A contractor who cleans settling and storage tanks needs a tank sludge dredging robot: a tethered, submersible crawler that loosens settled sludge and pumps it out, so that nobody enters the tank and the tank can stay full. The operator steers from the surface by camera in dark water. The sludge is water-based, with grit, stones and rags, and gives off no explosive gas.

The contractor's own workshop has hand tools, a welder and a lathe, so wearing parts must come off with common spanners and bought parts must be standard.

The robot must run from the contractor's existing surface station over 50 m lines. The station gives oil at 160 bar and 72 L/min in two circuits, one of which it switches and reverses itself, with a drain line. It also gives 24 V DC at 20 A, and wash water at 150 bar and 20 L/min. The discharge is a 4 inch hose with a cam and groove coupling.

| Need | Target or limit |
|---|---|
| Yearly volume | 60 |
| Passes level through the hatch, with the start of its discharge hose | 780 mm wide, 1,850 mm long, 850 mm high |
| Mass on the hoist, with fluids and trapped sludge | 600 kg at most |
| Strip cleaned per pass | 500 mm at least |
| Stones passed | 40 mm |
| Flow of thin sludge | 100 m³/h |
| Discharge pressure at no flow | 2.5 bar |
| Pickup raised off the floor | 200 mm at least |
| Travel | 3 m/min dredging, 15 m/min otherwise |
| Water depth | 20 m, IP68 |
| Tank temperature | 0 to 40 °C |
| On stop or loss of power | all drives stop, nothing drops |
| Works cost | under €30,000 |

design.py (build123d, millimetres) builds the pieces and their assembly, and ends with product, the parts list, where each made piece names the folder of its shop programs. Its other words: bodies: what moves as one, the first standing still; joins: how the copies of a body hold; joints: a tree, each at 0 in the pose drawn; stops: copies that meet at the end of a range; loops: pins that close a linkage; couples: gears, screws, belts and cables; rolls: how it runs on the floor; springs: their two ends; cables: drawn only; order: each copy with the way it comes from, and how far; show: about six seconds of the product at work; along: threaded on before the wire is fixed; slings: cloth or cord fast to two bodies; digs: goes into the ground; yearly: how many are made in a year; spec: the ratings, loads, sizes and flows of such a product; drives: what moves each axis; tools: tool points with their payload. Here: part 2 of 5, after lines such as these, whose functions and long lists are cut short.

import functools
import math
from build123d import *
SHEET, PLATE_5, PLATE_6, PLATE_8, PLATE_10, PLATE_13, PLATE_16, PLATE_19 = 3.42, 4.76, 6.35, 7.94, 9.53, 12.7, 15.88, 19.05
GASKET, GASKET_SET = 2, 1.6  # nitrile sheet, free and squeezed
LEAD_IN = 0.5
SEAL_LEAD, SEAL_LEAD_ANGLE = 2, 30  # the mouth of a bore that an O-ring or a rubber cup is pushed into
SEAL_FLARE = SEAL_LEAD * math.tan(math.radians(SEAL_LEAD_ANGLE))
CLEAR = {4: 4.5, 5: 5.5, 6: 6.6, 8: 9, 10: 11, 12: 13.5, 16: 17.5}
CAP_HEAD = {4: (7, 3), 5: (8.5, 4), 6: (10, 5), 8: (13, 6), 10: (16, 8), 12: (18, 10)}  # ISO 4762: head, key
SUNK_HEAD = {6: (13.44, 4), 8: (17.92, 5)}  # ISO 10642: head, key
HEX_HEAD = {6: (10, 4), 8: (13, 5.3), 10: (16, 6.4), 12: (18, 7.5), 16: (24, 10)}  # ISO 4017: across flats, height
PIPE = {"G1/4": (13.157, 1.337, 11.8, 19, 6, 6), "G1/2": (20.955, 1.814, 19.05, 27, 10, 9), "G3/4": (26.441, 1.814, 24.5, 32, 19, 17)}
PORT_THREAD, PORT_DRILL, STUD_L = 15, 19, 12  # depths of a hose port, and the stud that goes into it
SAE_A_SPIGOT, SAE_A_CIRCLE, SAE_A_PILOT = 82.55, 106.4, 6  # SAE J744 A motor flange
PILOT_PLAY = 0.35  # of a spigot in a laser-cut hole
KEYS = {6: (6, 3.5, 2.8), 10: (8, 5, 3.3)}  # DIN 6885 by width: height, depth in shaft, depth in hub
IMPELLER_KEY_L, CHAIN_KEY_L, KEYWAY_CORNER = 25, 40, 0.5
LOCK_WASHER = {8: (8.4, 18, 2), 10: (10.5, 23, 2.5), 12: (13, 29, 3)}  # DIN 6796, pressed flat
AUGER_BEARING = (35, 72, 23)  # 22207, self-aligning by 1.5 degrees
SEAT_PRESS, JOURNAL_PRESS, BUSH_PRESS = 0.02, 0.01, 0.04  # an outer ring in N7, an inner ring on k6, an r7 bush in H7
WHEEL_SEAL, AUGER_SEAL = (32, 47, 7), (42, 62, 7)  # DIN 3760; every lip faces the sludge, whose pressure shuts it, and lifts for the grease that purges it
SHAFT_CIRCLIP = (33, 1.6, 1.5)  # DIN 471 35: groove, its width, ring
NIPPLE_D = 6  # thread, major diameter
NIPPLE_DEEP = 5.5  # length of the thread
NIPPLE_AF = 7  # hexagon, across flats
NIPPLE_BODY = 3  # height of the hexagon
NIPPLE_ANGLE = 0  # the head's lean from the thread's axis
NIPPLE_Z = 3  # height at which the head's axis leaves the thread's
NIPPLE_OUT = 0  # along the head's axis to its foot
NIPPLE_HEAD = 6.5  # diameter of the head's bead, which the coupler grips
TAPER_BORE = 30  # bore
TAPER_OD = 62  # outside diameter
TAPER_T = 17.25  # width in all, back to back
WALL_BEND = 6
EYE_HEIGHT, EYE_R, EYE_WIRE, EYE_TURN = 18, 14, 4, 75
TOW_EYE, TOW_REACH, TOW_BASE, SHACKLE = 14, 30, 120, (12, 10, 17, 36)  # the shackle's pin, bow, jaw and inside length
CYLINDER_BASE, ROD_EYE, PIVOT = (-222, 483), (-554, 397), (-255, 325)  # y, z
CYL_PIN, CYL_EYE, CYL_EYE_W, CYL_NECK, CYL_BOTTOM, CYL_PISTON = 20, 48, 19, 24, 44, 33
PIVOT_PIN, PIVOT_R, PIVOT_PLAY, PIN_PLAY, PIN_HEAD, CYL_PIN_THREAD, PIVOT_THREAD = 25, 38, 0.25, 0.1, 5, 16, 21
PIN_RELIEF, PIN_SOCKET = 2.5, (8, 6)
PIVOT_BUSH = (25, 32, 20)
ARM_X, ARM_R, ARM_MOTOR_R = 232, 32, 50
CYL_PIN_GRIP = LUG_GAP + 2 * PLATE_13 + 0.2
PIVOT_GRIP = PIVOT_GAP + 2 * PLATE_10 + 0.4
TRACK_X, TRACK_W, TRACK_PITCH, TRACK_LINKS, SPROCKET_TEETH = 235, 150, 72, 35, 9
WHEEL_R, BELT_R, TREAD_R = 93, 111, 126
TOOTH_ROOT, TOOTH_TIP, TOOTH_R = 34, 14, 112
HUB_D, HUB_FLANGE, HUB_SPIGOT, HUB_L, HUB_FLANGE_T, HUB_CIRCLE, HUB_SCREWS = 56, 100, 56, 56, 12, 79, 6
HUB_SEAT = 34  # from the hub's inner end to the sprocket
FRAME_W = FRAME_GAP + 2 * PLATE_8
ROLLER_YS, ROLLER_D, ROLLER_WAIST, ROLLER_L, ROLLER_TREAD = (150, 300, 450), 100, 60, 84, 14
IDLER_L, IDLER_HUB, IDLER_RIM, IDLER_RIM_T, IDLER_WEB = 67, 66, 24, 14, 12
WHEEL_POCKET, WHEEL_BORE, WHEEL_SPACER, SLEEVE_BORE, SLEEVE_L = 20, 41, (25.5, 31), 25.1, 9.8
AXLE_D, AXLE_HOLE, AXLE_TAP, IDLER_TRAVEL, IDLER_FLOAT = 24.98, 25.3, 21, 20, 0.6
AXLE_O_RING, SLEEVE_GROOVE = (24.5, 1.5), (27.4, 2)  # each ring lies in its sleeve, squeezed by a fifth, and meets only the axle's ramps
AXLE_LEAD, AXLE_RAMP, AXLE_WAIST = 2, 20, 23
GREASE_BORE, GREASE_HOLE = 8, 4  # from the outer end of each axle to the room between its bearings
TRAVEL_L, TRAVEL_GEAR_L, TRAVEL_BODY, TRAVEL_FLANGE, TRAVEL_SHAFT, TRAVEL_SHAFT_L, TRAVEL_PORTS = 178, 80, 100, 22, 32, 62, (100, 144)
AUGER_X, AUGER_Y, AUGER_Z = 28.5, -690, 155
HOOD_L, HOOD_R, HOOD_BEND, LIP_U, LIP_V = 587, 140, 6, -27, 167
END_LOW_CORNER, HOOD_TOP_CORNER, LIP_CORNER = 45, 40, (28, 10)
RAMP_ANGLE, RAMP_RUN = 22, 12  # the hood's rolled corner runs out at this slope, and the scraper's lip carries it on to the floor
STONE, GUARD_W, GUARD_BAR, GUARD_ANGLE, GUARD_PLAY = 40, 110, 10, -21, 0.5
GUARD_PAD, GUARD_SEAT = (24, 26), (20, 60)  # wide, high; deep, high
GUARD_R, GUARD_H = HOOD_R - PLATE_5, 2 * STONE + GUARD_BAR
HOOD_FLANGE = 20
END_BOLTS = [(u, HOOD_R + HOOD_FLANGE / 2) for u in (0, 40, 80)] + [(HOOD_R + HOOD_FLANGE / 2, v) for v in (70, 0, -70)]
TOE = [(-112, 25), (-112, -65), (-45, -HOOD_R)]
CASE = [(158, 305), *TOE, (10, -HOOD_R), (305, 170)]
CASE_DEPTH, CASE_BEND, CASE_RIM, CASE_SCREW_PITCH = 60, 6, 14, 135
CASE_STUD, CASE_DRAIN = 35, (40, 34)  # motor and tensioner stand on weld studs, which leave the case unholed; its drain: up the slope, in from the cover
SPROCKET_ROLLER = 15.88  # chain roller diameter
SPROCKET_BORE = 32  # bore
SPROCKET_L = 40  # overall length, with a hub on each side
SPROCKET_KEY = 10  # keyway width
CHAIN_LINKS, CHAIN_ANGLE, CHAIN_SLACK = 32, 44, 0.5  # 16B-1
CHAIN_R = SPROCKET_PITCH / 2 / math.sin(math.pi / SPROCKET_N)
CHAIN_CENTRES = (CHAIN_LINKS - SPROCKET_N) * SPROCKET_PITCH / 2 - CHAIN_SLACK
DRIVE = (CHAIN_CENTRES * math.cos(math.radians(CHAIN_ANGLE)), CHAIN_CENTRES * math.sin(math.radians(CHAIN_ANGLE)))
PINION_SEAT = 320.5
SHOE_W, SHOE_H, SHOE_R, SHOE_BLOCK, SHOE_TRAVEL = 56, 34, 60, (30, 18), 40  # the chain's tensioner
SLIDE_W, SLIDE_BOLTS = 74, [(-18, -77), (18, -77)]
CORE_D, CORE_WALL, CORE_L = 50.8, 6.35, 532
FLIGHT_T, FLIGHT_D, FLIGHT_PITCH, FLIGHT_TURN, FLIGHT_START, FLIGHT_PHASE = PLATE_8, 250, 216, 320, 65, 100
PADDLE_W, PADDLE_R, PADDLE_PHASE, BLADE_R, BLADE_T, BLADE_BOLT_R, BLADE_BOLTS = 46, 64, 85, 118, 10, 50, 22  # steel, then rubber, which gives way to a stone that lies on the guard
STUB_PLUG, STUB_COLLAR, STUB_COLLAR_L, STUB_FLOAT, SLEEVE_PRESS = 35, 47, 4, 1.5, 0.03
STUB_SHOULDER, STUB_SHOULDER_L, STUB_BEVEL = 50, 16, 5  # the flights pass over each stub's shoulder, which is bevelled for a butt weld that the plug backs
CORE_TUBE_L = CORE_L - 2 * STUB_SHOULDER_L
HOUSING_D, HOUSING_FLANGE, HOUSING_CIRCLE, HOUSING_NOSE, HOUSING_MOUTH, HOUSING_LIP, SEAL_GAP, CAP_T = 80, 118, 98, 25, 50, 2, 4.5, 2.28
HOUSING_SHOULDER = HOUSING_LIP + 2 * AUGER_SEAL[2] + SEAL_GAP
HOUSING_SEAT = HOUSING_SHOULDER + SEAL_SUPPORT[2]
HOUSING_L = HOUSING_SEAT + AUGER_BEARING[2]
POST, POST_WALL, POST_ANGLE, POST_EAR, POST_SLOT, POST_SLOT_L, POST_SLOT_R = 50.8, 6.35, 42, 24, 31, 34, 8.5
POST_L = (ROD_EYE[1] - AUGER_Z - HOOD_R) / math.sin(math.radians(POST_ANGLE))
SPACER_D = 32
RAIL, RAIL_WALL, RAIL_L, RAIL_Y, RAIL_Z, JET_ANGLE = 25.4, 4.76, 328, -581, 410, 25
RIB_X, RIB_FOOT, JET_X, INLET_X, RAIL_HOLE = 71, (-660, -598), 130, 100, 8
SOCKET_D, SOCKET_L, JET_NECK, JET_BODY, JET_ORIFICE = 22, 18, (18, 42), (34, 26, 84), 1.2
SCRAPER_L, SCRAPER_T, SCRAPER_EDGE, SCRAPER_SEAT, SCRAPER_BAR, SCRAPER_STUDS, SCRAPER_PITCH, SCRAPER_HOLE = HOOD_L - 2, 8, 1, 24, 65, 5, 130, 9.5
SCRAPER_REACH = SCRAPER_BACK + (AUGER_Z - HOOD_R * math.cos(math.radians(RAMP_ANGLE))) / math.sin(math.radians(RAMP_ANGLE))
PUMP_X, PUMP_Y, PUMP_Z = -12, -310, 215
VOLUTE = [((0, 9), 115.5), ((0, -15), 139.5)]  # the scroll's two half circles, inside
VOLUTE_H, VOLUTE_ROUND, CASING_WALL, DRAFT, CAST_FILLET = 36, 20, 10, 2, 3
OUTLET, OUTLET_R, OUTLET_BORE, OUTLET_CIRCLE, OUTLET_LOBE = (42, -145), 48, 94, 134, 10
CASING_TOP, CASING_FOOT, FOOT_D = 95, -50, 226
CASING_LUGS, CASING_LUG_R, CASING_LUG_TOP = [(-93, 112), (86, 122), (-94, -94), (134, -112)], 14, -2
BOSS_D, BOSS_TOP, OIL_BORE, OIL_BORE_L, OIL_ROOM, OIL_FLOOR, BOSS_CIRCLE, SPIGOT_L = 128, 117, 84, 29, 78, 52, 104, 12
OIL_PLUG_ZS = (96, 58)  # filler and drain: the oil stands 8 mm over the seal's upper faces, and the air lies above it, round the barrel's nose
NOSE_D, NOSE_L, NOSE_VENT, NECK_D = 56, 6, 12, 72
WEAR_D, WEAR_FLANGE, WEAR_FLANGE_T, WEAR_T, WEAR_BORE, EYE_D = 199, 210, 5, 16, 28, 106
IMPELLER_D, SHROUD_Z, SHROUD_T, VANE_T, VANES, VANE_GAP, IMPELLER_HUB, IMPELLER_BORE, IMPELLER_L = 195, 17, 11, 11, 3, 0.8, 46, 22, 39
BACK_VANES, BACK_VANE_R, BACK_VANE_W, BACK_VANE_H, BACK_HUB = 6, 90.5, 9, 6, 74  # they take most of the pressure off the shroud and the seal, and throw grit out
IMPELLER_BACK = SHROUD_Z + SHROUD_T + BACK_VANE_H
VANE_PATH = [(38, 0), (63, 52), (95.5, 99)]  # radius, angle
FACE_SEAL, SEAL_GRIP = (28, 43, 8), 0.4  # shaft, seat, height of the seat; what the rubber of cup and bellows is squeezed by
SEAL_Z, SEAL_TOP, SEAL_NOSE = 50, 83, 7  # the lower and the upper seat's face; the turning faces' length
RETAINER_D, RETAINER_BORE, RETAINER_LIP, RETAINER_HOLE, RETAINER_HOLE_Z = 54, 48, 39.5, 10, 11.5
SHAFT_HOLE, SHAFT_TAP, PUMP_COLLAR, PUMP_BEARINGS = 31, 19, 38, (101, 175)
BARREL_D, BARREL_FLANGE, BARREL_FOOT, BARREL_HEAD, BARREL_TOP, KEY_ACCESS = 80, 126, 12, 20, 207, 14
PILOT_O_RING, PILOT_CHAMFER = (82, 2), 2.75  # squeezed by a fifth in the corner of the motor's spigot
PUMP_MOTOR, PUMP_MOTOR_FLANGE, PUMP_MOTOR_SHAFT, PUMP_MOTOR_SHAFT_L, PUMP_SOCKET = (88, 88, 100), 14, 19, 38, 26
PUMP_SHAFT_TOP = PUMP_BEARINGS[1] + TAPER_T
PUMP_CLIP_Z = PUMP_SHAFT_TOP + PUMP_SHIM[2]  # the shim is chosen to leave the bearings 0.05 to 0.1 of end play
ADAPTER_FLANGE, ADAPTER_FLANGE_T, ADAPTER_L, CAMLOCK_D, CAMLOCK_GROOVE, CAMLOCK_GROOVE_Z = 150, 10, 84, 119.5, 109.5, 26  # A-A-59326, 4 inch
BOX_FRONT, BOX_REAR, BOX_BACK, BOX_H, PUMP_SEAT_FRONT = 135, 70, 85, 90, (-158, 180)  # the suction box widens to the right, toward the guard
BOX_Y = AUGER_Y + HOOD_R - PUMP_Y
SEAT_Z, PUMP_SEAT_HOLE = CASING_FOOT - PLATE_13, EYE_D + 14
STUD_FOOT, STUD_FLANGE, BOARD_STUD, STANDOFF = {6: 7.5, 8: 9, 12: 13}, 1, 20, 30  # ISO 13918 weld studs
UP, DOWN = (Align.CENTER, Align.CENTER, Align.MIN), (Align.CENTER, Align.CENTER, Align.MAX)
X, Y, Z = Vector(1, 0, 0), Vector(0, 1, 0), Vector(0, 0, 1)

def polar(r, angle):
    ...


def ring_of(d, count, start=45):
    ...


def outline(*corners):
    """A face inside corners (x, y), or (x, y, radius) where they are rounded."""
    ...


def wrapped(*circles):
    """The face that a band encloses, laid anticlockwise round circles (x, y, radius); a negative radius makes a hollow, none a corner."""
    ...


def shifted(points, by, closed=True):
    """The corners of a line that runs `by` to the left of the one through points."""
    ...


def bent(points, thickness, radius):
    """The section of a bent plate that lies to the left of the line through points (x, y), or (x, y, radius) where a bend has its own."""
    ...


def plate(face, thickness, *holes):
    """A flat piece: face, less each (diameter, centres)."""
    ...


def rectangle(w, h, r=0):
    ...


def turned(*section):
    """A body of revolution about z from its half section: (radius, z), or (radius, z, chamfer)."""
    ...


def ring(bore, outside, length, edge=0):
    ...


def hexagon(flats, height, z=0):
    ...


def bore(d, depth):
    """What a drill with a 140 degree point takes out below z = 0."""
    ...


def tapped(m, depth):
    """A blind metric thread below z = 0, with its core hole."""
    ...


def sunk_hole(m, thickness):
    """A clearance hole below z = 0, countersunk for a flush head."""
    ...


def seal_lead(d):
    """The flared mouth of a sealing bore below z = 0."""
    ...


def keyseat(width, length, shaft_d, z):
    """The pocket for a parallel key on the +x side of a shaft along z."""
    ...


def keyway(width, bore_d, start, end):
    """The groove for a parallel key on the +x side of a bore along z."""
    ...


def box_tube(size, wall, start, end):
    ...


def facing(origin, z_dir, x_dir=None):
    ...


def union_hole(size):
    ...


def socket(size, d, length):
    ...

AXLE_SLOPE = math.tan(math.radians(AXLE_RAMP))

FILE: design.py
def axle_waist(r):
    """The half section of the recess that leads the grease round to the spacer's holes, from the top down, with its ramps out to radius r."""
    half = [(r, GREASE_HOLE + (r - AXLE_WAIST / 2) / AXLE_SLOPE), (AXLE_WAIST / 2, GREASE_HOLE)]
    return half + [(radius, -z) for radius, z in half[::-1]]


def axle(length):
    r = AXLE_D / 2
    end = [(0, length / 2), (r - AXLE_LEAD * AXLE_SLOPE, length / 2), (r, length / 2 - AXLE_LEAD)]
    with BuildPart() as shaft:
        add(turned(*end, *axle_waist(r), *[(radius, -z) for radius, z in end[::-1]]))
        with Locations(Pos(0, 0, length / 2), Pos(0, 0, -length / 2) * Rot(180, 0, 0)):
            add(tapped(12, AXLE_TAP), mode=Mode.SUBTRACT)
        with Locations((0, 0, length / 2)):
            add(bore(GREASE_BORE, length / 2 + GREASE_HOLE), mode=Mode.SUBTRACT)
        with Locations(facing((0, 0, 0), Y)):
            Cylinder(GREASE_HOLE / 2, AXLE_D, align=UP, mode=Mode.SUBTRACT)
    return shaft.part


def make_roller_axle():
    return axle(FRAME_W - 0.4)  # the end screws draw the frame plates onto the sleeves


def make_idler_axle():
    return axle(FRAME_W + 2 * IDLER_FLOAT)  # the end washers stand off, so that it slides


def spacer_length(wheel):
    return wheel - 2 * WHEEL_POCKET


def seal_sleeve(stock=0):
    """With `stock` for grinding, inside and outside."""
    with BuildPart() as sleeve:
        add(ring(SLEEVE_BORE - 2 * stock, WHEEL_SEAL[0] + 2 * stock, SLEEVE_L, LEAD_IN + stock))
        with Locations((0, 0, SLEEVE_L / 2)):
            Cylinder(SLEEVE_GROOVE[0] / 2, SLEEVE_GROOVE[1], mode=Mode.SUBTRACT)
    return sleeve.part


def make_seal_sleeve():  # the seal's track, hardened and ground
    return seal_sleeve()


def wheel_spacer(wheel):
    with BuildPart() as spacer:
        add(ring(*WHEEL_SPACER, spacer_length(wheel), LEAD_IN))
        with Locations(facing((0, 0, spacer_length(wheel) / 2), Y)):
            Cylinder(GREASE_HOLE / 2, 2 * WHEEL_SPACER[1], mode=Mode.SUBTRACT)
    return spacer.part


def make_roller_spacer():
    return wheel_spacer(ROLLER_L)


def make_idler_spacer():
    return wheel_spacer(IDLER_L)


HUB_HOLES = ring_of(HUB_CIRCLE, HUB_SCREWS, 30)


def make_track_sprocket():
    with BuildPart() as wheel:
        with BuildSketch():
            Circle(WHEEL_R)
            with PolarLocations(0, SPROCKET_TEETH):
                add(outline((WHEEL_R - 4, -TOOTH_ROOT / 2), (TOOTH_R, -TOOTH_TIP / 2, 5), (TOOTH_R, TOOTH_TIP / 2, 5), (WHEEL_R - 4, TOOTH_ROOT / 2)))
            Circle((HUB_SPIGOT + PILOT_PLAY) / 2, mode=Mode.SUBTRACT)
            with Locations(*HUB_HOLES):
                Circle(CLEAR[10] / 2, mode=Mode.SUBTRACT)
        extrude(amount=PLATE_19)
    return wheel.part


def make_sprocket_hub():
    r, back = TRAVEL_SHAFT / 2, HUB_SEAT - HUB_FLANGE_T
    with BuildPart() as hub:
        add(turned((r, 0, LEAD_IN), (HUB_D / 2, 0, 1), (HUB_D / 2, back), (HUB_FLANGE / 2, back, 1), (HUB_FLANGE / 2, HUB_SEAT, 1), (HUB_SPIGOT / 2, HUB_SEAT), (HUB_SPIGOT / 2, HUB_L, 1), (r, HUB_L, LEAD_IN)))
        add(keyway(10, TRAVEL_SHAFT, 0, HUB_L), mode=Mode.SUBTRACT)
        with Locations(*[(x, y, back) for x, y in HUB_HOLES]):
            Cylinder(5, HUB_FLANGE_T, align=UP, mode=Mode.SUBTRACT)
    return hub.part


def make_hub_washer():
    return plate(Circle(25).face(), PLATE_6, (CLEAR[10], [(0, 0)]))


# ================================================================ lift
def pin(d, play, grip, thread):
    """A headed pin along -z, with an M12 end for its nut."""
    r = (d - play) / 2
    with BuildPart() as piece:
        add(turned((0, PIN_HEAD), (d / 2 + 3, PIN_HEAD, 1), (d / 2 + 3, 0), (r, 0), (r, -grip, 1), (4.8, -grip), (4.8, -grip - PIN_RELIEF), (6, -grip - PIN_RELIEF), (6, -grip - thread, 1), (0, -grip - thread)))
        add(hexagon(*PIN_SOCKET, PIN_HEAD - PIN_SOCKET[1]), mode=Mode.SUBTRACT)
        with Locations((0, 0, PIN_HEAD)):
            add(bore(PIN_SOCKET[0], PIN_SOCKET[1] + 2), mode=Mode.SUBTRACT)
    return piece.part


def make_cylinder_pin():
    return pin(CYL_PIN, PIN_PLAY, CYL_PIN_GRIP, CYL_PIN_THREAD)


def make_pivot_pin():
    return pin(PIVOT_PIN, PIVOT_PLAY, PIVOT_GRIP, PIVOT_THREAD)


def make_eye_spacer():
    return plate(Circle(SPACER_D / 2).face(), PLATE_6, (CYL_PIN + 0.4, [(0, 0)]))


def make_arm():
    """From the pivot, under the auger motor and round the hood's shoulder to the post, so that the cylinder's pull stays in one plate."""
    heel = ROD_EYE[0] - AUGER_Y - polar(POST_L, POST_ANGLE)[0] + POST / 2 / math.sin(math.radians(POST_ANGLE))
    under = lambda s: (heel + polar(s, POST_ANGLE)[0], HOOD_R + polar(s, POST_ANGLE)[1])
    r = HOOD_BEND + PLATE_5
    inner, along = HOOD_R - r, HOOD_R - HOOD_TOP_CORNER - r * math.tan(math.pi / 8)
    on_head = [(*DRIVE, -ARM_MOTOR_R), under(60), under(10), (under(10)[0], HOOD_R), (along, inner, -r), (inner, along, -r), (HOOD_R, 5)]
    corners = [(u + AUGER_Y - PIVOT[0], v + AUGER_Z - PIVOT[1], *radius) for u, v, *radius in on_head]
    return plate(wrapped((0, 0, ARM_R), *corners, (-95, -212, -160)), PLATE_19, (PIVOT_BUSH[1], [(0, 0)]))


# ================================================================ head
def on_ramp(s):
    """The point s up the ramp from where it leaves the outside of the hood's rolled corner."""
    return tuple(Vector(polar(HOOD_R, RAMP_ANGLE - 90)) + Vector(polar(s, RAMP_ANGLE)))[:2]


# the low corner is rolled about the auger's axis, so that the gap to the flights is even and wedges no stone
HOOD_SECTION = [on_ramp(-RAMP_RUN), (HOOD_R, -HOOD_R * math.tan(math.radians(45 - RAMP_ANGLE / 2)), HOOD_R - PLATE_5), (HOOD_R, HOOD_R - HOOD_TOP_CORNER), (HOOD_R - HOOD_TOP_CORNER, HOOD_R),
                (LIP_U, HOOD_R), (LIP_U, LIP_V)]


def make_hood():
    with BuildPart() as hood:
        with BuildSketch():
            add(bent(HOOD_SECTION, PLATE_5, HOOD_BEND))
        extrude(amount=HOOD_L / 2, both=True)
        for wide, high in ((GUARD_W, GUARD_H), (GUARD_W + 2 * (GUARD_PAD[0] + GUARD_PLAY), GUARD_PAD[1] + 2 * GUARD_PLAY)):  # the window, and its ears for the guard's pads
            arc = math.degrees(high / GUARD_R)
            with BuildSketch(Plane.XZ.rotated((0, 0, GUARD_ANGLE - arc / 2))), Locations((HOOD_R, 0)):
                Rectangle(4 * PLATE_5, wide)
            revolve(axis=Axis.Z, revolution_arc=arc, mode=Mode.SUBTRACT)
        with BuildSketch(Plane.YZ.offset(LIP_U)):  # the lip's free corner is cut back
            add(outline((LIP_V, HOOD_L / 2), (LIP_V, HOOD_L / 2 - LIP_CORNER[0]), (LIP_V - LIP_CORNER[1], HOOD_L / 2)))
        extrude(amount=-PLATE_5, mode=Mode.SUBTRACT)
    return hood.part


GUARD_HOLES = [(s * (GUARD_W + GUARD_PAD[0]) / 2, 0) for s in (-1, 1)]


def make_stone_guard():  # lies flush with the hood's skin, and comes out to the front for renewal or to clear the suction box
    with BuildPart() as guard:
        with BuildSketch() as cross:
            Rectangle(GUARD_W, GUARD_BAR)
            Rectangle(GUARD_BAR, GUARD_H - 4)
            with Locations(*GUARD_HOLES):
                Rectangle(*GUARD_PAD)
            fillet(cross.vertices(), 3)
        extrude(amount=PLATE_10)
        with Locations(*[(x, y, PLATE_10) for x, y in GUARD_HOLES]):
            add(sunk_hole(8, PLATE_10), mode=Mode.SUBTRACT)
    return guard.part


def guard_seat_face():
    """About the auger's axis: it bridges an ear of the window from behind, with a notch for the guard's pad."""
    with BuildSketch() as shape:
        Rectangle(GUARD_R + PLATE_10 + GUARD_SEAT[0], GUARD_SEAT[1], align=(Align.MIN, Align.CENTER))
        fillet(shape.vertices().group_by(Axis.X)[-1], 15)
        Circle(HOOD_R, mode=Mode.SUBTRACT)
        Rectangle(2 * (GUARD_R + PLATE_10), GUARD_PAD[1] + 2 * GUARD_PLAY, mode=Mode.SUBTRACT)
    return shape.face()


def make_guard_seat():  # both are welded on with the guard screwed to them
    with BuildPart() as seat:
        add(plate(guard_seat_face(), PLATE_19))
        with Locations(facing((GUARD_R + PLATE_10, 0, PLATE_19 / 2), X)):
            Cylinder(4, GUARD_SEAT[0], align=UP, mode=Mode.SUBTRACT)
    return seat.part


FLANGE_EDGE = [(HOOD_R + HOOD_FLANGE, END_LOW_CORNER - HOOD_R + 8, 6), (HOOD_R + HOOD_FLANGE, HOOD_R - HOOD_TOP_CORNER - 10, 10), (HOOD_R - HOOD_TOP_CORNER - 10, HOOD_R + HOOD_FLANGE, 10)]


def make_hood_flange():
    start = LIP_U + 12
    hood = outline((-HOOD_R, -HOOD_R), (HOOD_R, -HOOD_R, HOOD_R), *[(*p, HOOD_BEND + PLATE_5) for p in HOOD_SECTION[2:4]], (-HOOD_R, HOOD_R))
    return plate(outline(*FLANGE_EDGE, (start, HOOD_R + HOOD_FLANGE), (start, FLANGE_EDGE[0][1])) - hood, PLATE_10, (8, END_BOLTS))


HOUSING_HOLES = ring_of(HOUSING_CIRCLE, 4)
HOUSING_CUTS = [(HOUSING_D + PILOT_PLAY, [(0, 0)]), (8, HOUSING_HOLES)]
SHOE_PLACE = Rot(0, 0, CHAIN_ANGLE) * Pos(CHAIN_CENTRES / 2, CHAIN_R + SPROCKET_ROLLER / 2) * Rot(0, 180, 0)  # its crown, on the rollers of the slack run


def make_end_plate():
    face = outline((LIP_U - 8, HOOD_R + HOOD_FLANGE, 6), *[(*p, 10) for p in TOE], (HOOD_R - END_LOW_CORNER + 10, -HOOD_R, 10), *FLANGE_EDGE)
    return plate(face, PLATE_8, *HOUSING_CUTS, (CLEAR[8], END_BOLTS))


CASE_OUTLINE = [(*p, CASE_BEND + SHEET) for p in CASE]


def make_case_plate():
    """The floor of the chain case, which is also the hood's left end."""
    face = outline(*CASE_OUTLINE[:4], (HOOD_R - END_LOW_CORNER + 5, -HOOD_R, 10), (HOOD_R + 6, END_LOW_CORNER - HOOD_R, 10), (HOOD_R + 6, 0, 10), CASE_OUTLINE[5])
    return plate(face, PLATE_8, *HOUSING_CUTS, (SAE_A_SPIGOT + PILOT_PLAY, [DRIVE]))


def make_tensioner_slide():  # about the shoe's crown
    tail = SLIDE_BOLTS[0][1] - 19
    with BuildPart() as slide:
        with BuildSketch():
            add(outline((-SLIDE_W / 2, tail, 10), (SLIDE_W / 2, tail, 10), (SLIDE_W / 2, SHOE_H, 10), (-SLIDE_W / 2, SHOE_H, 10)))
            for x, y in SLIDE_BOLTS:
                SlotCenterPoint((x, y + SHOE_TRAVEL / 2), (x, y), CLEAR[12], mode=Mode.SUBTRACT)
        extrude(amount=PLATE_13)
    return slide.part


def make_tensioner_block():
    return plate(rectangle(*SHOE_BLOCK, 3), PLATE_19)


def make_tensioner_shoe():  # runs between the chain's plates
    with BuildPart() as shoe:
        with BuildSketch():
            add(outline((-SHOE_W / 2, -1), (SHOE_W / 2, -1), (SHOE_W / 2, SHOE_H, 5), (-SHOE_W / 2, SHOE_H, 5)))
            with Locations((0, SHOE_R)):
                Circle(SHOE_R, mode=Mode.INTERSECT)
        extrude(amount=PLATE_13)
    return shoe.part


def middle(a, b):
    return (a[0] + b[0]) / 2, (a[1] + b[1]) / 2


def make_upper_case_band():
    return plate(bent([middle(CASE[5], CASE[0]), *CASE[:4], middle(CASE[3], CASE[4])], SHEET, CASE_BEND), CASE_DEPTH)


CASE_SLOPE = (Vector(CASE[5]) - Vector(CASE[4])).normalized()
CASE_DRAIN_PLACE = facing(Vector(*CASE[4], CASE_DRAIN[1]) + CASE_SLOPE * CASE_DRAIN[0], CASE_SLOPE.cross(Z), Z)


def make_lower_case_band():
    with BuildPart() as band:
        add(plate(bent([middle(CASE[3], CASE[4]), *CASE[4:], middle(CASE[5], CASE[0])], SHEET, CASE_BEND), CASE_DEPTH))
        with Locations(CASE_DRAIN_PLACE):
            Cylinder(union_hole("G1/2") / 2, 3 * SHEET, mode=Mode.SUBTRACT)
    return band.part


def spaced(corners, most):
    """The corners, and points between them at even steps of `most` or less."""
    return [(a[0] + (b[0] - a[0]) * k / n, a[1] + (b[1] - a[1]) * k / n) for a, b in zip(corners, corners[1:] + corners[:1]) for n in [math.ceil(math.dist(a, b) / most)] for k in range(n)]


CASE_HOLES = spaced(shifted(CASE, SHEET + CASE_RIM / 2), CASE_SCREW_PITCH)


def case_opening():
    return outline(*[(*p, 8) for p in shifted(CASE, SHEET + CASE_RIM)])


def make_case_rim():
    return plate(outline(*[(*p, CASE_BEND) for p in shifted(CASE, SHEET)]) - case_opening(), PLATE_10, (6, CASE_HOLES))


def make_case_gasket():
    return plate(outline(*CASE_OUTLINE) - case_opening(), GASKET, (CLEAR[6], CASE_HOLES))


def make_case_cover():
    return plate(outline(*CASE_OUTLINE), PLATE_5, (CLEAR[6], CASE_HOLES))


def make_post():
    """Along z, with the pin along y through the origin; the foot is mitred to stand on the hood."""
    with BuildPart() as post:
        add(box_tube(POST, POST_WALL, -POST_L - POST, POST_EAR))
        split(bisect_by=Plane((0, 0, -POST_L), z_dir=(math.cos(math.radians(POST_ANGLE)), 0, math.sin(math.radians(POST_ANGLE)))))
        with BuildSketch(Plane.YZ):
            with Locations((0, POST_EAR)):
                RectangleRounded(POST_SLOT, 2 * (POST_EAR + POST_SLOT_L), POST_SLOT_R)
        extrude(amount=POST, both=True, mode=Mode.SUBTRACT)
        Cylinder(CYL_PIN / 2, POST, rotation=(90, 0, 0), mode=Mode.SUBTRACT)
    return post.part


def make_jet_rail():
    """Along z; the jets point along +x and the inlet along +y."""
    with BuildPart() as rail:
        add(box_tube(RAIL, RAIL_WALL, -RAIL_L / 2, RAIL_L / 2))
        with Locations(*[facing((0, 0, s * JET_X), X) for s in (-1, 1)], facing((0, 0, INLET_X), Y)):
            Cylinder(RAIL_HOLE / 2, RAIL, align=UP, mode=Mode.SUBTRACT)
    return rail.part


def make_rail_cap():
    return plate(rectangle(RAIL, RAIL, 1.5 * RAIL_WALL), SHEET)


def make_rail_socket():
    return socket("G1/4", SOCKET_D, SOCKET_L)


def make_rail_rib():
    """About the axis of the rail, whose underside lies on its top edge."""
    down = AUGER_Z + HOOD_R - RAIL_Z
    top = [tuple(Vector(s * RAIL / 2, -RAIL / 2).rotate(Axis.Z, JET_ANGLE))[:2] for s in (1, -1)]
    return plate(outline((RIB_FOOT[0] - RAIL_Y - 40, down), (RIB_FOOT[1] - RAIL_Y, down), *top), PLATE_6)


def hood_skin(height):
    """The y of the hood's rolled corner, from the pump's axis, at a height over the suction box's floor."""
    return BOX_Y - HOOD_R + math.sqrt(HOOD_R ** 2 - (PUMP_Z + SEAT_Z - BOX_H + height - AUGER_Z) ** 2)


def box_side(mouth, y):
    """The point at y of a side of the suction box that starts `mouth` off the pump's axis."""
    return mouth + (BOX_REAR - mouth) * (y - BOX_Y) / (BOX_BACK - BOX_Y), y


def suction_wall(mouth):
    """Its square-cut end follows the hood with the inner edge."""
    front, corner = box_side(mouth, BOX_Y - HOOD_R / 2), box_side(mouth, BOX_BACK)
    along = (Vector(*corner) - Vector(*front)).normalized()
    skin = Plane(front, along, along.cross(Z))
    with BuildPart() as wall:
        add(plate(bent([front, corner, (0, BOX_BACK)], PLATE_5, WALL_BEND), BOX_H))
        with BuildSketch(skin):
            with BuildLine():
                end = ThreePointArc(*[((hood_skin(z) + PLATE_5 * skin.z_dir.Y - front[1]) / along.Y, z) for z in (0, BOX_H / 2, BOX_H)])
                Polyline(end @ 1, (-1, BOX_H), (-1, 0), end @ 0)
            make_face()
        extrude(amount=2 * PLATE_5, both=True, mode=Mode.SUBTRACT)
    return wall.part


def make_right_suction_wall():
    return suction_wall(BOX_FRONT)


def make_left_suction_wall():
    with BuildPart() as wall:
        add(suction_wall(BOX_REAR))
        mirror(about=Plane.YZ, mode=Mode.REPLACE)
    return wall.part


def make_suction_floor():
    (wide, front), land = box_side(BOX_FRONT, hood_skin(0)), 6
    return plate(outline((wide + land, front), (BOX_REAR + land, BOX_BACK + land, 12), (-BOX_REAR - land, BOX_BACK + land, 12), (-BOX_REAR - land, front)), PLATE_5)


def make_pump_seat():
    face = wrapped(*[(x, BOX_Y) for x in PUMP_SEAT_FRONT], (*CASING_LUGS[3], 22), (*CASING_LUGS[1], 22), (*CASING_LUGS[0], 22))
    return plate(face, PLATE_13, (PUMP_SEAT_HOLE, [(0, 0)]), (10, CASING_LUGS))


SCRAPER_HOLES = [((k - (SCRAPER_STUDS - 1) / 2) * SCRAPER_PITCH, 0) for k in range(SCRAPER_STUDS)]


def make_scraper_seat():
    return plate(rectangle(SCRAPER_L, SCRAPER_SEAT), PLATE_5)


def scraper_section():
    """Up the ramp from the studs, and out from it; the bevel lies flat on the floor."""
    tip, heel = (depth / math.tan(math.radians(RAMP_ANGLE)) - SCRAPER_REACH for depth in (SCRAPER_EDGE, SCRAPER_T))
    back = SCRAPER_SEAT / 2
    return [(tip, 0), (back - 1, 0), (back, 1), (back, SCRAPER_T - 1), (back - 1, SCRAPER_T), (heel, SCRAPER_T), (tip, SCRAPER_EDGE)]


def make_scraper_lip():  # the hood's leading edge: a bevelled strip of polyurethane, 90 Shore A, that lifts the sediment off the floor into the flights
    with BuildPart() as lip:
        with BuildSketch(Plane.YZ):
            add(outline(*scraper_section()))
        extrude(amount=SCRAPER_L / 2, both=True)
        with Locations(*SCRAPER_HOLES):
            Cylinder(SCRAPER_HOLE / 2, SCRAPER_T, align=UP, mode=Mode.SUBTRACT)
    return lip.part


def make_scraper_bar():
    return plate(Pos(0, (SCRAPER_SEAT - SCRAPER_BAR) / 2) * rectangle(SCRAPER_L, SCRAPER_BAR, 3), SHEET, (SCRAPER_HOLE, SCRAPER_HOLES))


# ================================================================ auger
def make_auger_core():
    return ring(CORE_D - 2 * CORE_WALL, CORE_D, CORE_TUBE_L)

def flight_face(r):
    """Half the flight's thickness, measured along the axis at radius r."""
    return FLIGHT_T / 2 * math.hypot(1, FLIGHT_PITCH / (math.tau * r))


def helical(section, degrees, left):
    """Sweeps a section that is drawn in x and z along the flight's helix."""
    path = Wire([Edge.make_helix(FLIGHT_PITCH, FLIGHT_PITCH * degrees / 360, FLIGHT_D / 4, lefthand=left)])
    return Solid.sweep(Plane.XZ * section, path, is_frenet=True)


def flight_section(inner, outer, faces=(1, -1)):
    """Between two radii, and between two faces that lie so many half thicknesses off the flight's middle."""
    radii = [inner + (outer - inner) * (k / 6) ** 1.6 for k in range(7)]
    with BuildSketch() as section:
        with BuildLine():
            upper, lower = [Spline(*[(r, side * flight_face(r)) for r in radii]) for side in faces]
            Line(upper @ 0, lower @ 0)
            Line(upper @ 1, lower @ 1)
        make_face()
    return section.face()


def flight(left):
    with BuildPart() as blade:
        add(helical(flight_section(CORE_D / 2 + 0.02, FLIGHT_D / 2), FLIGHT_TURN, left))
    return blade.part


def make_right_flight():
    return flight(False)


def make_left_flight():
    return flight(True)


BLADE_HOLES = [(BLADE_BOLT_R, s * BLADE_BOLTS / 2) for s in (-1, 1)]
BLADE_ROOT = 2 * BLADE_BOLT_R - PADDLE_R


def paddle_face(start, end):
    return outline((start, -PADDLE_W / 2), (end, -PADDLE_W / 2, 5), (end, PADDLE_W / 2, 5), (start, PADDLE_W / 2))


def make_paddle():
    return plate(paddle_face(CORE_D / 2, PADDLE_R), PLATE_10, (8, BLADE_HOLES))


def make_paddle_blade():
    return plate(paddle_face(BLADE_ROOT, BLADE_R), BLADE_T, (CLEAR[8], BLADE_HOLES))


def make_paddle_clamp():
    return plate(paddle_face(BLADE_ROOT, PADDLE_R), SHEET, (CLEAR[8], BLADE_HOLES))


BEARING_SEAT = (HOOD_L - CORE_L) / 2 - HOUSING_NOSE + HOUSING_SEAT  # along a stub, from the core's end
AUGER_SLEEVE_L = BEARING_SEAT - STUB_COLLAR_L
PINION_START = PINION_SEAT - CORE_L / 2
JOURNAL = (AUGER_BEARING[0] + JOURNAL_PRESS) / 2


def stub_section(collar):
    plug, tip = CORE_D / 2 - CORE_WALL - 0.1, -STUB_SHOULDER_L - STUB_PLUG
    return [(0, tip), (plug, tip, 1), (plug, -STUB_SHOULDER_L), (STUB_SHOULDER / 2, -STUB_SHOULDER_L, STUB_BEVEL), (STUB_SHOULDER / 2, 0, LEAD_IN),
            (STUB_COLLAR / 2, 0), (STUB_COLLAR / 2, collar, LEAD_IN), (JOURNAL, collar)]


def make_idle_stub():  # its sleeve stands off the bearing, which takes up the lengths of the two weldments
    end = BEARING_SEAT + AUGER_BEARING[2] - 0.5
    return turned(*stub_section(STUB_COLLAR_L - STUB_FLOAT), (JOURNAL, end, 1), (0, end))


def chain_keyseat(start):
    """Open at the shaft's end, so that the key bears all along a hub that begins at `start`."""
    return keyseat(SPROCKET_KEY, CHAIN_KEY_L + SPROCKET_KEY, SPROCKET_BORE, start + SPROCKET_L / 2)


def make_drive_stub():  # sleeve and circlip locate the auger both ways
    end, clip, (groove, wide, _), r = PINION_START + SPROCKET_L + 0.5, BEARING_SEAT + AUGER_BEARING[2], SHAFT_CIRCLIP, SPROCKET_BORE / 2 - 0.01
    with BuildPart() as stub:
        add(turned(*stub_section(STUB_COLLAR_L), (JOURNAL, clip), (groove / 2, clip), (groove / 2, clip + wide), (JOURNAL, clip + wide), (JOURNAL, PINION_START, LEAD_IN), (r, PINION_START), (r, end, 1), (0, end)))
        add(chain_keyseat(PINION_START), mode=Mode.SUBTRACT)
    return stub.part


def auger_sleeve(stock=0):
    """With `stock` for grinding, inside and outside."""
    return ring(2 * (JOURNAL - stock) - SLEEVE_PRESS, AUGER_SEAL[0] + 2 * stock, AUGER_SLEEVE_L, 0.7 + stock)


def make_auger_sleeve():  # the seals' track, hardened and ground; it is changed when worn
    return auger_sleeve()


HOUSING_NIPPLE = facing((-HOUSING_D / 2, 0, HOUSING_LIP + AUGER_SEAL[2] + SEAL_GAP / 2), -X)


def make_bearing_housing():
    """From its wet end along z: lip, two seals with grease fed between them, support ring, bearing."""
    seal, seat, flange, mouth = AUGER_SEAL[1] / 2, (AUGER_BEARING[1] - SEAT_PRESS) / 2, HOUSING_NOSE + PLATE_8, HOUSING_MOUTH / 2
    with BuildPart() as housing:
        add(turned((mouth, 0), (HOUSING_D / 2, 0, 2), (HOUSING_D / 2, flange), (HOUSING_FLANGE / 2, flange, LEAD_IN), (HOUSING_FLANGE / 2, HOUSING_L, LEAD_IN), (seat, HOUSING_L, LEAD_IN),
                   (seat, HOUSING_SHOULDER), (seal, HOUSING_SHOULDER, LEAD_IN), (seal, HOUSING_LIP), (mouth, HOUSING_LIP)))
        with Locations(*HOUSING_HOLES):
            Cylinder(CLEAR[8] / 2, HOUSING_L, align=UP, mode=Mode.SUBTRACT)
        with Locations(HOUSING_NIPPLE):
            Cylinder(3, HOUSING_D / 4, align=DOWN, mode=Mode.SUBTRACT)
    return housing.part


def make_bearing_cap():
    return plate(Circle(HOUSING_FLANGE / 2).face(), CAP_T, (CLEAR[8], HOUSING_HOLES))


def bearing_ring(thickness):
    """Bears on the outer ring only."""
    return plate(Circle(HOUSING_FLANGE / 2).face(), thickness, (CLEAR[8], HOUSING_HOLES), (AUGER_SEAL[1], [(0, 0)]))


def make_bearing_retainer():
    return bearing_ring(SHEET)


def make_cap_gasket():
    return bearing_ring(GASKET)


# ================================================================ pump
OUTLET_HOLES = [(OUTLET[0] + x, OUTLET[1] + y) for x, y in ring_of(OUTLET_CIRCLE, 4, 60)]
BOSS_HOLES = ring_of(BOSS_CIRCLE, 4)
CASING_TAPS = [(8, 16, BOSS_TOP, BOSS_HOLES), (6, 13, CASING_TOP, OUTLET_HOLES)]  # thread, depth, face, places
PUMP_MOTOR_HOLES = ring_of(SAE_A_CIRCLE, 2, 0)
SLOPE = math.tan(math.radians(DRAFT))


def scroll(wall, tongue):
    """The volute's plan, `wall` outside the waterway: it widens clockwise from the tongue to the outlet."""
    (small, r1), (large, r2), r3 = [(Vector(*c), r + wall) for c, r in VOLUTE] + [OUTLET_R + wall]
    end = Vector(*OUTLET)
    out = (end - large).normalized().rotate(Axis.Z, math.degrees(math.acos((r2 - r3) / (end - large).length)))
    a, b, c = r1 + tongue, r3 + tongue, (end - small).length
    notch = small + (end - small).normalized().rotate(Axis.Z, -math.degrees(math.acos((a * a + c * c - b * b) / (2 * a * c)))) * a
    first, last = small + (notch - small) * (r1 / a), end + (notch - end) * (r3 / b)
    with BuildSketch() as plan:
        with BuildLine():
            ThreePointArc(first, small - X * r1, small + Y * r1)
            arc = TangentArc(small + Y * r1, large + out * r2, tangent=X)
            run = Line(arc @ 1, end + out * r3)
            turn = TangentArc(run @ 1, last, tangent=run % 1)
            TangentArc(last, first, tangent=turn % 1)
        make_face()
    return plan.face() if plan.face().normal_at().Z > 0 else -plan.face()


def scroll_body(wall, tongue):
    with BuildPart() as body:
        extrude(scroll(wall, tongue), amount=VOLUTE_H + wall, taper=DRAFT)
        fillet(body.faces().filter_by(Plane.XY).sort_by(SortBy.AREA)[0].edges(), VOLUTE_ROUND + wall)
        mirror(about=Plane.XY)
    return body.part


@functools.cache
def casing_outside(stock=0):
    top, foot, neck = CASING_TOP + stock, CASING_FOOT - stock, OUTLET_R + CASING_WALL + 2
    with BuildPart() as body:
        add(scroll_body(CASING_WALL, 14))
        Cone(BOSS_D / 2 + BOSS_TOP * SLOPE, BOSS_D / 2 - stock * SLOPE, BOSS_TOP + stock, align=UP)
        fillet(body.edges(Select.NEW), 2 * CAST_FILLET)
        Cone(FOOT_D / 2 + foot * SLOPE, FOOT_D / 2, -foot, align=DOWN)
        fillet(body.edges(Select.NEW), CAST_FILLET)
        with Locations(OUTLET):
            Cone(neck, neck - top * SLOPE, top, align=UP)
        for x, y in OUTLET_HOLES:
            with BuildSketch():
                SlotCenterPoint(((x + OUTLET[0]) / 2, (y + OUTLET[1]) / 2), (x, y), 2 * (OUTLET_LOBE + CASING_TOP * SLOPE))
            extrude(amount=top, taper=DRAFT)
        for x, y in CASING_LUGS:
            with BuildSketch():
                SlotCenterPoint((0.82 * x, 0.82 * y), (x, y), 2 * CASING_LUG_R)
            extrude(amount=foot, taper=DRAFT)
    return body.part


@functools.cache
def waterway(reach=0):
    """The room inside the volute, with its outlet and its opening below, each `reach` longer than in the casing."""
    with BuildPart() as room:
        add(scroll_body(0, 6))
        with Locations(OUTLET):
            Cone(OUTLET_R + 1, OUTLET_R + 1 - (CASING_TOP + reach) * SLOPE, CASING_TOP + reach, align=UP)
        Cone(WEAR_D / 2 - 3 + (CASING_FOOT - reach) * SLOPE, WEAR_D / 2 - 3, reach - CASING_FOOT, align=DOWN)
    return room.part


def oil_chamber(reach=0):
    high = BOSS_TOP + reach - OIL_FLOOR
    return Pos(0, 0, OIL_FLOOR) * Cone(OIL_ROOM / 2 - 2, OIL_ROOM / 2 - 2 + high * SLOPE, high, align=UP)


def make_pump_casing():  # grey iron, as in sludge pumps; the parts that wear, impeller and wear plate, are hard and can be changed
    with BuildPart() as casing:
        add(casing_outside())
        add([waterway(1), oil_chamber(1)], mode=Mode.SUBTRACT)
        with Locations((0, 0, CASING_FOOT)):
            Cylinder(WEAR_D / 2, WEAR_BORE, align=UP, mode=Mode.SUBTRACT)
            Cylinder(WEAR_FLANGE / 2, WEAR_FLANGE_T, align=UP, mode=Mode.SUBTRACT)
        with Locations((0, 0, BOSS_TOP)):
            Cylinder(OIL_BORE / 2, OIL_BORE_L, align=DOWN, mode=Mode.SUBTRACT)
            Cylinder(FACE_SEAL[1] / 2, BOSS_TOP - SEAL_Z + FACE_SEAL[2], align=DOWN, mode=Mode.SUBTRACT)
            Cylinder(SHAFT_HOLE / 2, BOSS_TOP, align=DOWN, mode=Mode.SUBTRACT)
        for d, z, out in ((OIL_BORE, BOSS_TOP, Z), (FACE_SEAL[1], OIL_FLOOR, Z), (WEAR_D, CASING_FOOT + WEAR_FLANGE_T, -Z)):
            with Locations(facing((0, 0, z), out)):
                add(seal_lead(d), mode=Mode.SUBTRACT)
        for m, depth, z, places in CASING_TAPS:
            with Locations(*[(x, y, z) for x, y in places]):
                add(tapped(m, depth), mode=Mode.SUBTRACT)
        with Locations(*CASING_LUGS):
            Cylinder(CLEAR[10] / 2, -CASING_FOOT, align=DOWN, mode=Mode.SUBTRACT)
            Cylinder(10, -CASING_LUG_TOP, align=DOWN, mode=Mode.SUBTRACT)
        with Locations(*[facing((0, OIL_ROOM / 2 - 5, z), Y) for z in OIL_PLUG_ZS]):
            Cylinder(5, BOSS_D / 2, align=UP, mode=Mode.SUBTRACT)  # oil filler and drain, M10 x 1
    return casing.part


def o_ring_groove(r, z):
    """The half section of a groove for a 3 mm cord in a spigot of radius r, from z upward."""
    return [(r, z), (r - 2.3, z), (r - 2.3, z + 4), (r, z + 4)]


def make_wear_plate():
    r = WEAR_D / 2 - 0.05
    return turned((EYE_D / 2, 0, 3), (WEAR_FLANGE / 2 - 0.3, 0, LEAD_IN), (WEAR_FLANGE / 2 - 0.3, WEAR_FLANGE_T, LEAD_IN), (r, WEAR_FLANGE_T), *o_ring_groove(r, WEAR_FLANGE_T + 2), (r, WEAR_T, 1), (EYE_D / 2, WEAR_T, 3))


VANE_TIP = CASING_FOOT + WEAR_T + VANE_GAP


def impeller_casting(stock=0):
    rim = IMPELLER_D / 2 + 5
    roots = lambda body, z: [edge for root in body.faces().filter_by(Plane.XY).filter_by_position(Axis.Z, z - 1, z + 1).sort_by(SortBy.AREA)[-1].inner_wires() for edge in root.edges()]
    with BuildPart() as body:
        with BuildSketch(Plane.XY.offset(SHROUD_Z)):
            with PolarLocations(0, VANES):
                SlotArc(Edge.make_three_point_arc(*[polar(*p) for p in VANE_PATH]), VANE_T + 2)
        extrude(amount=VANE_TIP - stock - SHROUD_Z, taper=DRAFT)
        with Locations((0, 0, SHROUD_Z)):
            Cylinder(0.6 * IMPELLER_D, SHROUD_T, align=UP)
            Cone(IMPELLER_HUB / 2 - 1 - stock / 11, IMPELLER_HUB / 2 + 1, SHROUD_Z + IMPELLER_L - IMPELLER_BACK + stock, align=DOWN)
        with BuildSketch(Plane.XY.offset(SHROUD_Z + SHROUD_T)) as star:
            Circle(BACK_HUB / 2)
            with PolarLocations(0, BACK_VANES, 180 / BACK_VANES):
                Rectangle(BACK_VANE_R, BACK_VANE_W, align=(Align.MIN, Align.CENTER))
            fillet(star.vertices().filter_by(lambda corner: abs(corner.Y) > 1), 4)
        extrude(amount=BACK_VANE_H + stock, taper=DRAFT)
        fillet(roots(body, SHROUD_Z) + roots(body, SHROUD_Z + SHROUD_T), CAST_FILLET)
        add(turned((0, VANE_TIP - 5), (rim - 0.6, VANE_TIP - 5), (rim + 0.5, SHROUD_Z), (rim - 0.2, IMPELLER_BACK + 5), (0, IMPELLER_BACK + 5)), mode=Mode.INTERSECT)
    return body.part


def make_impeller():
    with BuildPart() as impeller:
        add(impeller_casting())
        Cylinder(IMPELLER_D / 2, 4 * IMPELLER_BACK, mode=Mode.INTERSECT)
        Cylinder(IMPELLER_BORE / 2, 4 * IMPELLER_BACK, mode=Mode.SUBTRACT)
        add(keyway(6, IMPELLER_BORE, IMPELLER_BACK - IMPELLER_L, IMPELLER_BACK), mode=Mode.SUBTRACT)
        fillet(impeller.edges(Select.LAST).filter_by(Axis.Z).group_by(Axis.X)[-1], KEYWAY_CORNER)
    return impeller.part


def make_pump_shaft():
    back, seat, hub = IMPELLER_BACK, (TAPER_BORE + JOURNAL_PRESS) / 2, IMPELLER_BORE / 2 - 0.01
    nose, low, high = back - IMPELLER_L + 1, PUMP_BEARINGS[0] + TAPER_T, PUMP_BEARINGS[1]
    with BuildPart() as shaft:
        add(turned((0, nose), (hub, nose, 1), (hub, back), (FACE_SEAL[0] / 2, back, 0.8), (FACE_SEAL[0] / 2, PUMP_BEARINGS[0] - 3), (seat, PUMP_BEARINGS[0] - 0.5), (seat, low), (PUMP_COLLAR / 2, low, LEAD_IN),
                   (PUMP_COLLAR / 2, high, LEAD_IN), (seat, high), (seat, PUMP_SHAFT_TOP, 1), (PUMP_MOTOR_SHAFT / 2, PUMP_SHAFT_TOP, LEAD_IN), (PUMP_MOTOR_SHAFT / 2, PUMP_SHAFT_TOP - PUMP_SOCKET - 4), (0, PUMP_SHAFT_TOP - PUMP_SOCKET - 4)))
        add([keyseat(6, IMPELLER_KEY_L, IMPELLER_BORE, back - IMPELLER_L / 2), keyway(6, PUMP_MOTOR_SHAFT, PUMP_SHAFT_TOP - PUMP_SOCKET, PUMP_SHAFT_TOP)], mode=Mode.SUBTRACT)
        with Locations(facing((0, 0, nose), -Z)):
            add(tapped(8, SHAFT_TAP), mode=Mode.SUBTRACT)
    return shaft.part


SEAL_L = SEAL_TOP - SEAL_Z  # from seat to seat


def make_seal_retainer():  # stands between the barrel's nose and the rim of the lower seat, and holds that down against the volute's pressure
    spigot, top = FACE_SEAL[1] / 2 - 0.1, SEAL_L - 0.1
    with BuildPart() as cup:
        add(turned((RETAINER_LIP / 2, 0), (spigot, 0, 0.3), (spigot, SEAL_NOSE - 3), (RETAINER_D / 2, SEAL_NOSE - 3, LEAD_IN), (RETAINER_D / 2, top, LEAD_IN), (RETAINER_BORE / 2, top, LEAD_IN),
                   (RETAINER_BORE / 2, SEAL_NOSE - 1), (RETAINER_LIP / 2, SEAL_NOSE - 1)))
        with Locations(*[facing((0, 0, RETAINER_HOLE_Z), way) for way in (X, Y)]):
            Cylinder(RETAINER_HOLE / 2, 2 * RETAINER_D, mode=Mode.SUBTRACT)  # the oil reaches the seal here
    return cup.part


def make_impeller_washer():
    return plate(Circle(17).face(), PLATE_5, (CLEAR[8], [(0, 0)]))


def make_bearing_barrel():
    neck, spigot, flange, seat = BOSS_TOP - SPIGOT_L, OIL_BORE / 2 - 0.03, BARREL_FLANGE / 2, TAPER_OD / 2
    foot, head, pilot = BOSS_TOP + BARREL_FOOT, BARREL_TOP - BARREL_HEAD, BARREL_TOP - SAE_A_PILOT - 1
    nose = [(SHAFT_HOLE / 2, SEAL_TOP + FACE_SEAL[2]), (FACE_SEAL[1] / 2, SEAL_TOP + FACE_SEAL[2]), (FACE_SEAL[1] / 2, SEAL_TOP + SEAL_LEAD), (FACE_SEAL[1] / 2 + SEAL_FLARE, SEAL_TOP),
            (NOSE_D / 2, SEAL_TOP, LEAD_IN), (NOSE_D / 2, SEAL_TOP + NOSE_L), (NECK_D / 2, SEAL_TOP + NOSE_L + (NECK_D - NOSE_D) / 2), (NECK_D / 2, neck)]  # it dips the upper seat into the oil
    with BuildPart() as barrel:
        add(turned(*nose, (spigot, neck, 1), *o_ring_groove(spigot, neck + 4), (spigot, BOSS_TOP), (flange, BOSS_TOP, LEAD_IN), (flange, foot), (BARREL_D / 2, foot), (BARREL_D / 2, head),
                   (flange, head), (flange, BARREL_TOP, 1), (SAE_A_SPIGOT / 2 + 0.025, BARREL_TOP, PILOT_CHAMFER), (SAE_A_SPIGOT / 2 + 0.025, pilot), (seat, pilot, LEAD_IN),
                   (seat, PUMP_CLIP_Z + 2.15), (seat + 1.5, PUMP_CLIP_Z + 2.15), (seat + 1.5, PUMP_CLIP_Z), (seat, PUMP_CLIP_Z), (seat, PUMP_BEARINGS[0]), (seat - 4, PUMP_BEARINGS[0]), (seat - 4, PUMP_BEARINGS[0] - 4),
                   (SHAFT_HOLE / 2, PUMP_BEARINGS[0] - 4)))
        with Locations((0, 0, SEAL_TOP)):
            Box(NOSE_VENT, NECK_D, SEAL_LEAD, align=UP, mode=Mode.SUBTRACT)  # lets the air out over the retainer
        with Locations(*[(x, y, BOSS_TOP) for x, y in BOSS_HOLES]):
            Cylinder(CLEAR[8] / 2, BARREL_FOOT, align=UP, mode=Mode.SUBTRACT)
        with Locations(*[(x, y, head) for x, y in BOSS_HOLES]):
            Cylinder(KEY_ACCESS / 2, BARREL_HEAD, align=UP, mode=Mode.SUBTRACT)  # screw and key pass here
        with Locations(*[(x, y, head) for x, y in PUMP_MOTOR_HOLES]):
            Cylinder(5, BARREL_HEAD, align=UP, mode=Mode.SUBTRACT)
    return barrel.part


ADAPTER_HOLES = ring_of(OUTLET_CIRCLE, 4, 60)


def make_outlet_adapter():
    """The male half of a 4 inch cam and groove coupling, on a flange."""
    r, groove = CAMLOCK_D / 2, ADAPTER_L - CAMLOCK_GROOVE_Z
    with BuildPart() as adapter:
        add(turned((OUTLET_BORE / 2, 0, LEAD_IN), (ADAPTER_FLANGE / 2, 0, LEAD_IN), (ADAPTER_FLANGE / 2, ADAPTER_FLANGE_T, 1), (r, ADAPTER_FLANGE_T), (r, groove - 9), (CAMLOCK_GROOVE / 2, groove - 9),
                   (CAMLOCK_GROOVE / 2, groove + 9), (r, groove + 9), (r, ADAPTER_L, 2), (OUTLET_BORE / 2, ADAPTER_L, LEAD_IN)))
        with Locations(*ADAPTER_HOLES):
            Cylinder(CLEAR[6] / 2, ADAPTER_FLANGE_T, align=UP, mode=Mode.SUBTRACT)
    return adapter.part


def make_outlet_gasket():
    with BuildSketch() as shape:
        Circle(ADAPTER_FLANGE / 2 + 3)
    return plate(shape.face(), GASKET, (OUTLET_BORE, [(0, 0)]), (CLEAR[6], ADAPTER_HOLES))


# ================================================================ bought: fasteners and small standard parts
def cap_screw(m, length):
    head, key = CAP_HEAD[m]
    with BuildPart() as screw:
        add(turned((0, -length), (m / 2, -length, 0.5), (m / 2, 0), (head / 2, 0), (head / 2, m, m / 10), (0, m)))
        add(hexagon(key, 0.55 * m, 0.45 * m), mode=Mode.SUBTRACT)
    return screw.part


def sunk_screw(m, length):
    head, key = SUNK_HEAD[m]
    with BuildPart() as screw:
        add(turned((0, -length), (m / 2, -length, m / 10), (m / 2, (m - head) / 2), (head / 2, 0), (0, 0)))
        add(hexagon(key, 0.44 * m, -0.44 * m), mode=Mode.SUBTRACT)
    return screw.part


def hex_bolt(m, length):
    with BuildPart() as bolt:
        add(hexagon(*HEX_HEAD[m]))
        add(turned((0, -length), (m / 2, -length, 0.6), (m / 2, 0), (0, 0)))
    return bolt.part


def make_grease_bolt():
    with BuildPart() as bolt:
        add(hex_bolt(12, 20))
        Cylinder(1.5, 60, mode=Mode.SUBTRACT)
        with Locations((0, 0, HEX_HEAD[12][1])):
            Cylinder(3, NIPPLE_DEEP + 1.5, align=DOWN, mode=Mode.SUBTRACT)
    return bolt.part


def make_grease_nipple():
    lean = math.radians(NIPPLE_ANGLE)
    along = (math.sin(lean), 0, math.cos(lean))
    with BuildPart() as nipple:
        Cylinder(NIPPLE_D / 2, NIPPLE_DEEP, align=(Align.CENTER, Align.CENTER, Align.MAX))
        chamfer(nipple.edges().group_by(Axis.Z)[0], 0.6)
        with BuildSketch():
            RegularPolygon(NIPPLE_AF / 2, 6, major_radius=False, rotation=30)  # a flat faces +x
        extrude(amount=NIPPLE_BODY)
        with BuildSketch(Plane(origin=(0, 0, NIPPLE_Z), x_dir=(along[2], 0, -along[0]), z_dir=(0, -1, 0))):  # half the head
            f = NIPPLE_OUT
            Polygon((0, 0), (3, 0), (3, f), (2.45, f + 1.4), (2.45, f + 2.8), (NIPPLE_HEAD / 2, f + 3.8), (NIPPLE_HEAD / 2, f + 4.9), (1.6, f + 7.5), (0, f + 7.5), align=None)
        revolve(axis=Axis((0, 0, NIPPLE_Z), along))
        with Locations(Plane(origin=(0, 0, NIPPLE_Z), x_dir=(along[2], 0, -along[0]), z_dir=along).offset(NIPPLE_OUT + 7.5)):
            Cylinder(1, 1, mode=Mode.SUBTRACT)
            with Locations((0, 0, -0.9)):
                Sphere(0.9)  # the ball that closes it
        with Locations((0, 0, -NIPPLE_DEEP)):
            Cylinder(1.25, NIPPLE_DEEP + NIPPLE_Z, align=(Align.CENTER, Align.CENTER, Align.MIN), mode=Mode.SUBTRACT)
    return nipple.part


def nut(d, flats, height, collar=0):
    with BuildPart() as piece:
        add(hexagon(flats, height))
        if collar:
            Cylinder(0.45 * flats, height + collar, align=UP)
        Cylinder(d / 2, height + collar, align=UP, mode=Mode.SUBTRACT)
    return piece.part


def set_screw(d, length, key):
    with BuildPart() as screw:
        add(turned((0, -length), (d / 2, -length, 0.6), (d / 2, 0), (0, 0)))
        add(hexagon(key, 0.4 * length, -0.4 * length), mode=Mode.SUBTRACT)
    return screw.part


def lock_washer(m):
    return ring(*LOCK_WASHER[m])


def make_screw_plug():
    with BuildPart() as plug:
        add(turned((0, -14), (PIPE["G1/2"][0] / 2, -14, 1), (PIPE["G1/2"][0] / 2, 0), (13, 0), (13, 4, LEAD_IN), (0, 4)))
        add(hexagon(10, 7.5, -3.5), mode=Mode.SUBTRACT)
    return plug.part


def make_relief_valve():
    r = PIPE["G1/2"][0] / 2
    with BuildPart() as valve:
        add(hexagon(PIPE["G1/2"][3], 8))
        add(turned((0, 0), (7, 0), (7, -STUD_L), (r, -STUD_L, 1), (r, 8), (13, 8), (13, 20, 2), (0, 20)))
        with Locations(*[facing((x, y, 13), (x, y, 0)) for x, y in ring_of(26, 6)]):
            Cylinder(3, 5, align=DOWN, mode=Mode.SUBTRACT)
    return valve.part


def make_fill_coupling():
    """The nipple of a quick coupling, shut by its poppet."""
    r = PIPE["G1/2"][0] / 2
    with BuildPart() as coupling:
        add(hexagon(PIPE["G1/2"][3], 12))
        add(turned((0, 0), (6, 0), (6, -STUD_L), (r, -STUD_L, 1), (r, 12), (9.5, 12), (9.5, 19), (8, 20.5), (8, 23), (9.5, 24.5), (9.5, 37, 1), (2.5, 37), (2.5, 39), (0, 39)))
    return coupling.part


SHACKLE_HALF = SHACKLE[2] / 2 + SHACKLE[1]  # from its middle to the outside of an ear


def make_shackle():
    """About its pin, which lies along z; the bow points along +y."""
    pin_d, wire, jaw, inside = SHACKLE
    leg, r = pin_d / 2 + inside - jaw / 2, (jaw + wire) / 2
    with BuildPart() as bow:
        with BuildSketch(Plane.XZ.offset(-leg)), Locations((0, -r)):
            Circle(wire / 2 - 0.2)
        revolve(axis=Axis((0, leg, 0), X), revolution_arc=180)
        with Locations(*[facing((0, 0, s * r), Y, X) for s in (-1, 1)]):
            Cylinder(wire / 2 - 0.2, leg, align=UP)
        with Locations((0, 0, -r), (0, 0, r)):
            Cylinder(pin_d, wire)
        Cylinder(pin_d / 2, SHACKLE_HALF, align=DOWN, mode=Mode.SUBTRACT)
        Cylinder(pin_d / 2 + 0.25, SHACKLE_HALF, align=UP, mode=Mode.SUBTRACT)
    return bow.part


def weld_stud(m, length):
    return turned((0, 0), (STUD_FOOT[m] / 2, 0), (STUD_FOOT[m] / 2, STUD_FLANGE), (m / 2, STUD_FLANGE), (m / 2, length, 0.5), (0, length))


def make_board_stud():
    return turned((0, 0), (STUD_FOOT[6] / 2, 0), (STUD_FOOT[6] / 2, STUD_FLANGE), (3, STUD_FLANGE), (3, BOARD_STUD), (2, BOARD_STUD), (2, BOARD_STUD - 10), (0, BOARD_STUD - 10))


def make_cover_standoff():
    with BuildPart() as piece:
        add(hexagon(7, STANDOFF))
        Cylinder(2, 8, align=DOWN)
        with Locations((0, 0, STANDOFF)):
            Cylinder(2, 10, align=DOWN, mode=Mode.SUBTRACT)
    return piece.part


def make_tie_eye():
    with BuildPart() as bolt:
        add(turned((0, -16), (4, -16, 0.6), (4, 0), (10, 0), (10, 3), (3, 6), (0, 6)))
        with Locations(Location((0, 0, EYE_HEIGHT), (90, 0, 0))):
            Torus(EYE_R, EYE_WIRE)
    return bolt.part


def parallel_key(width, length):
    with BuildPart() as key:
        with BuildSketch():
            SlotOverall(length, width)
        extrude(amount=KEYS[width][0])
    return key.part


def inner_ring(size):
    return ring(size[0], size[0] + 0.32 * (size[1] - size[0]), size[2])
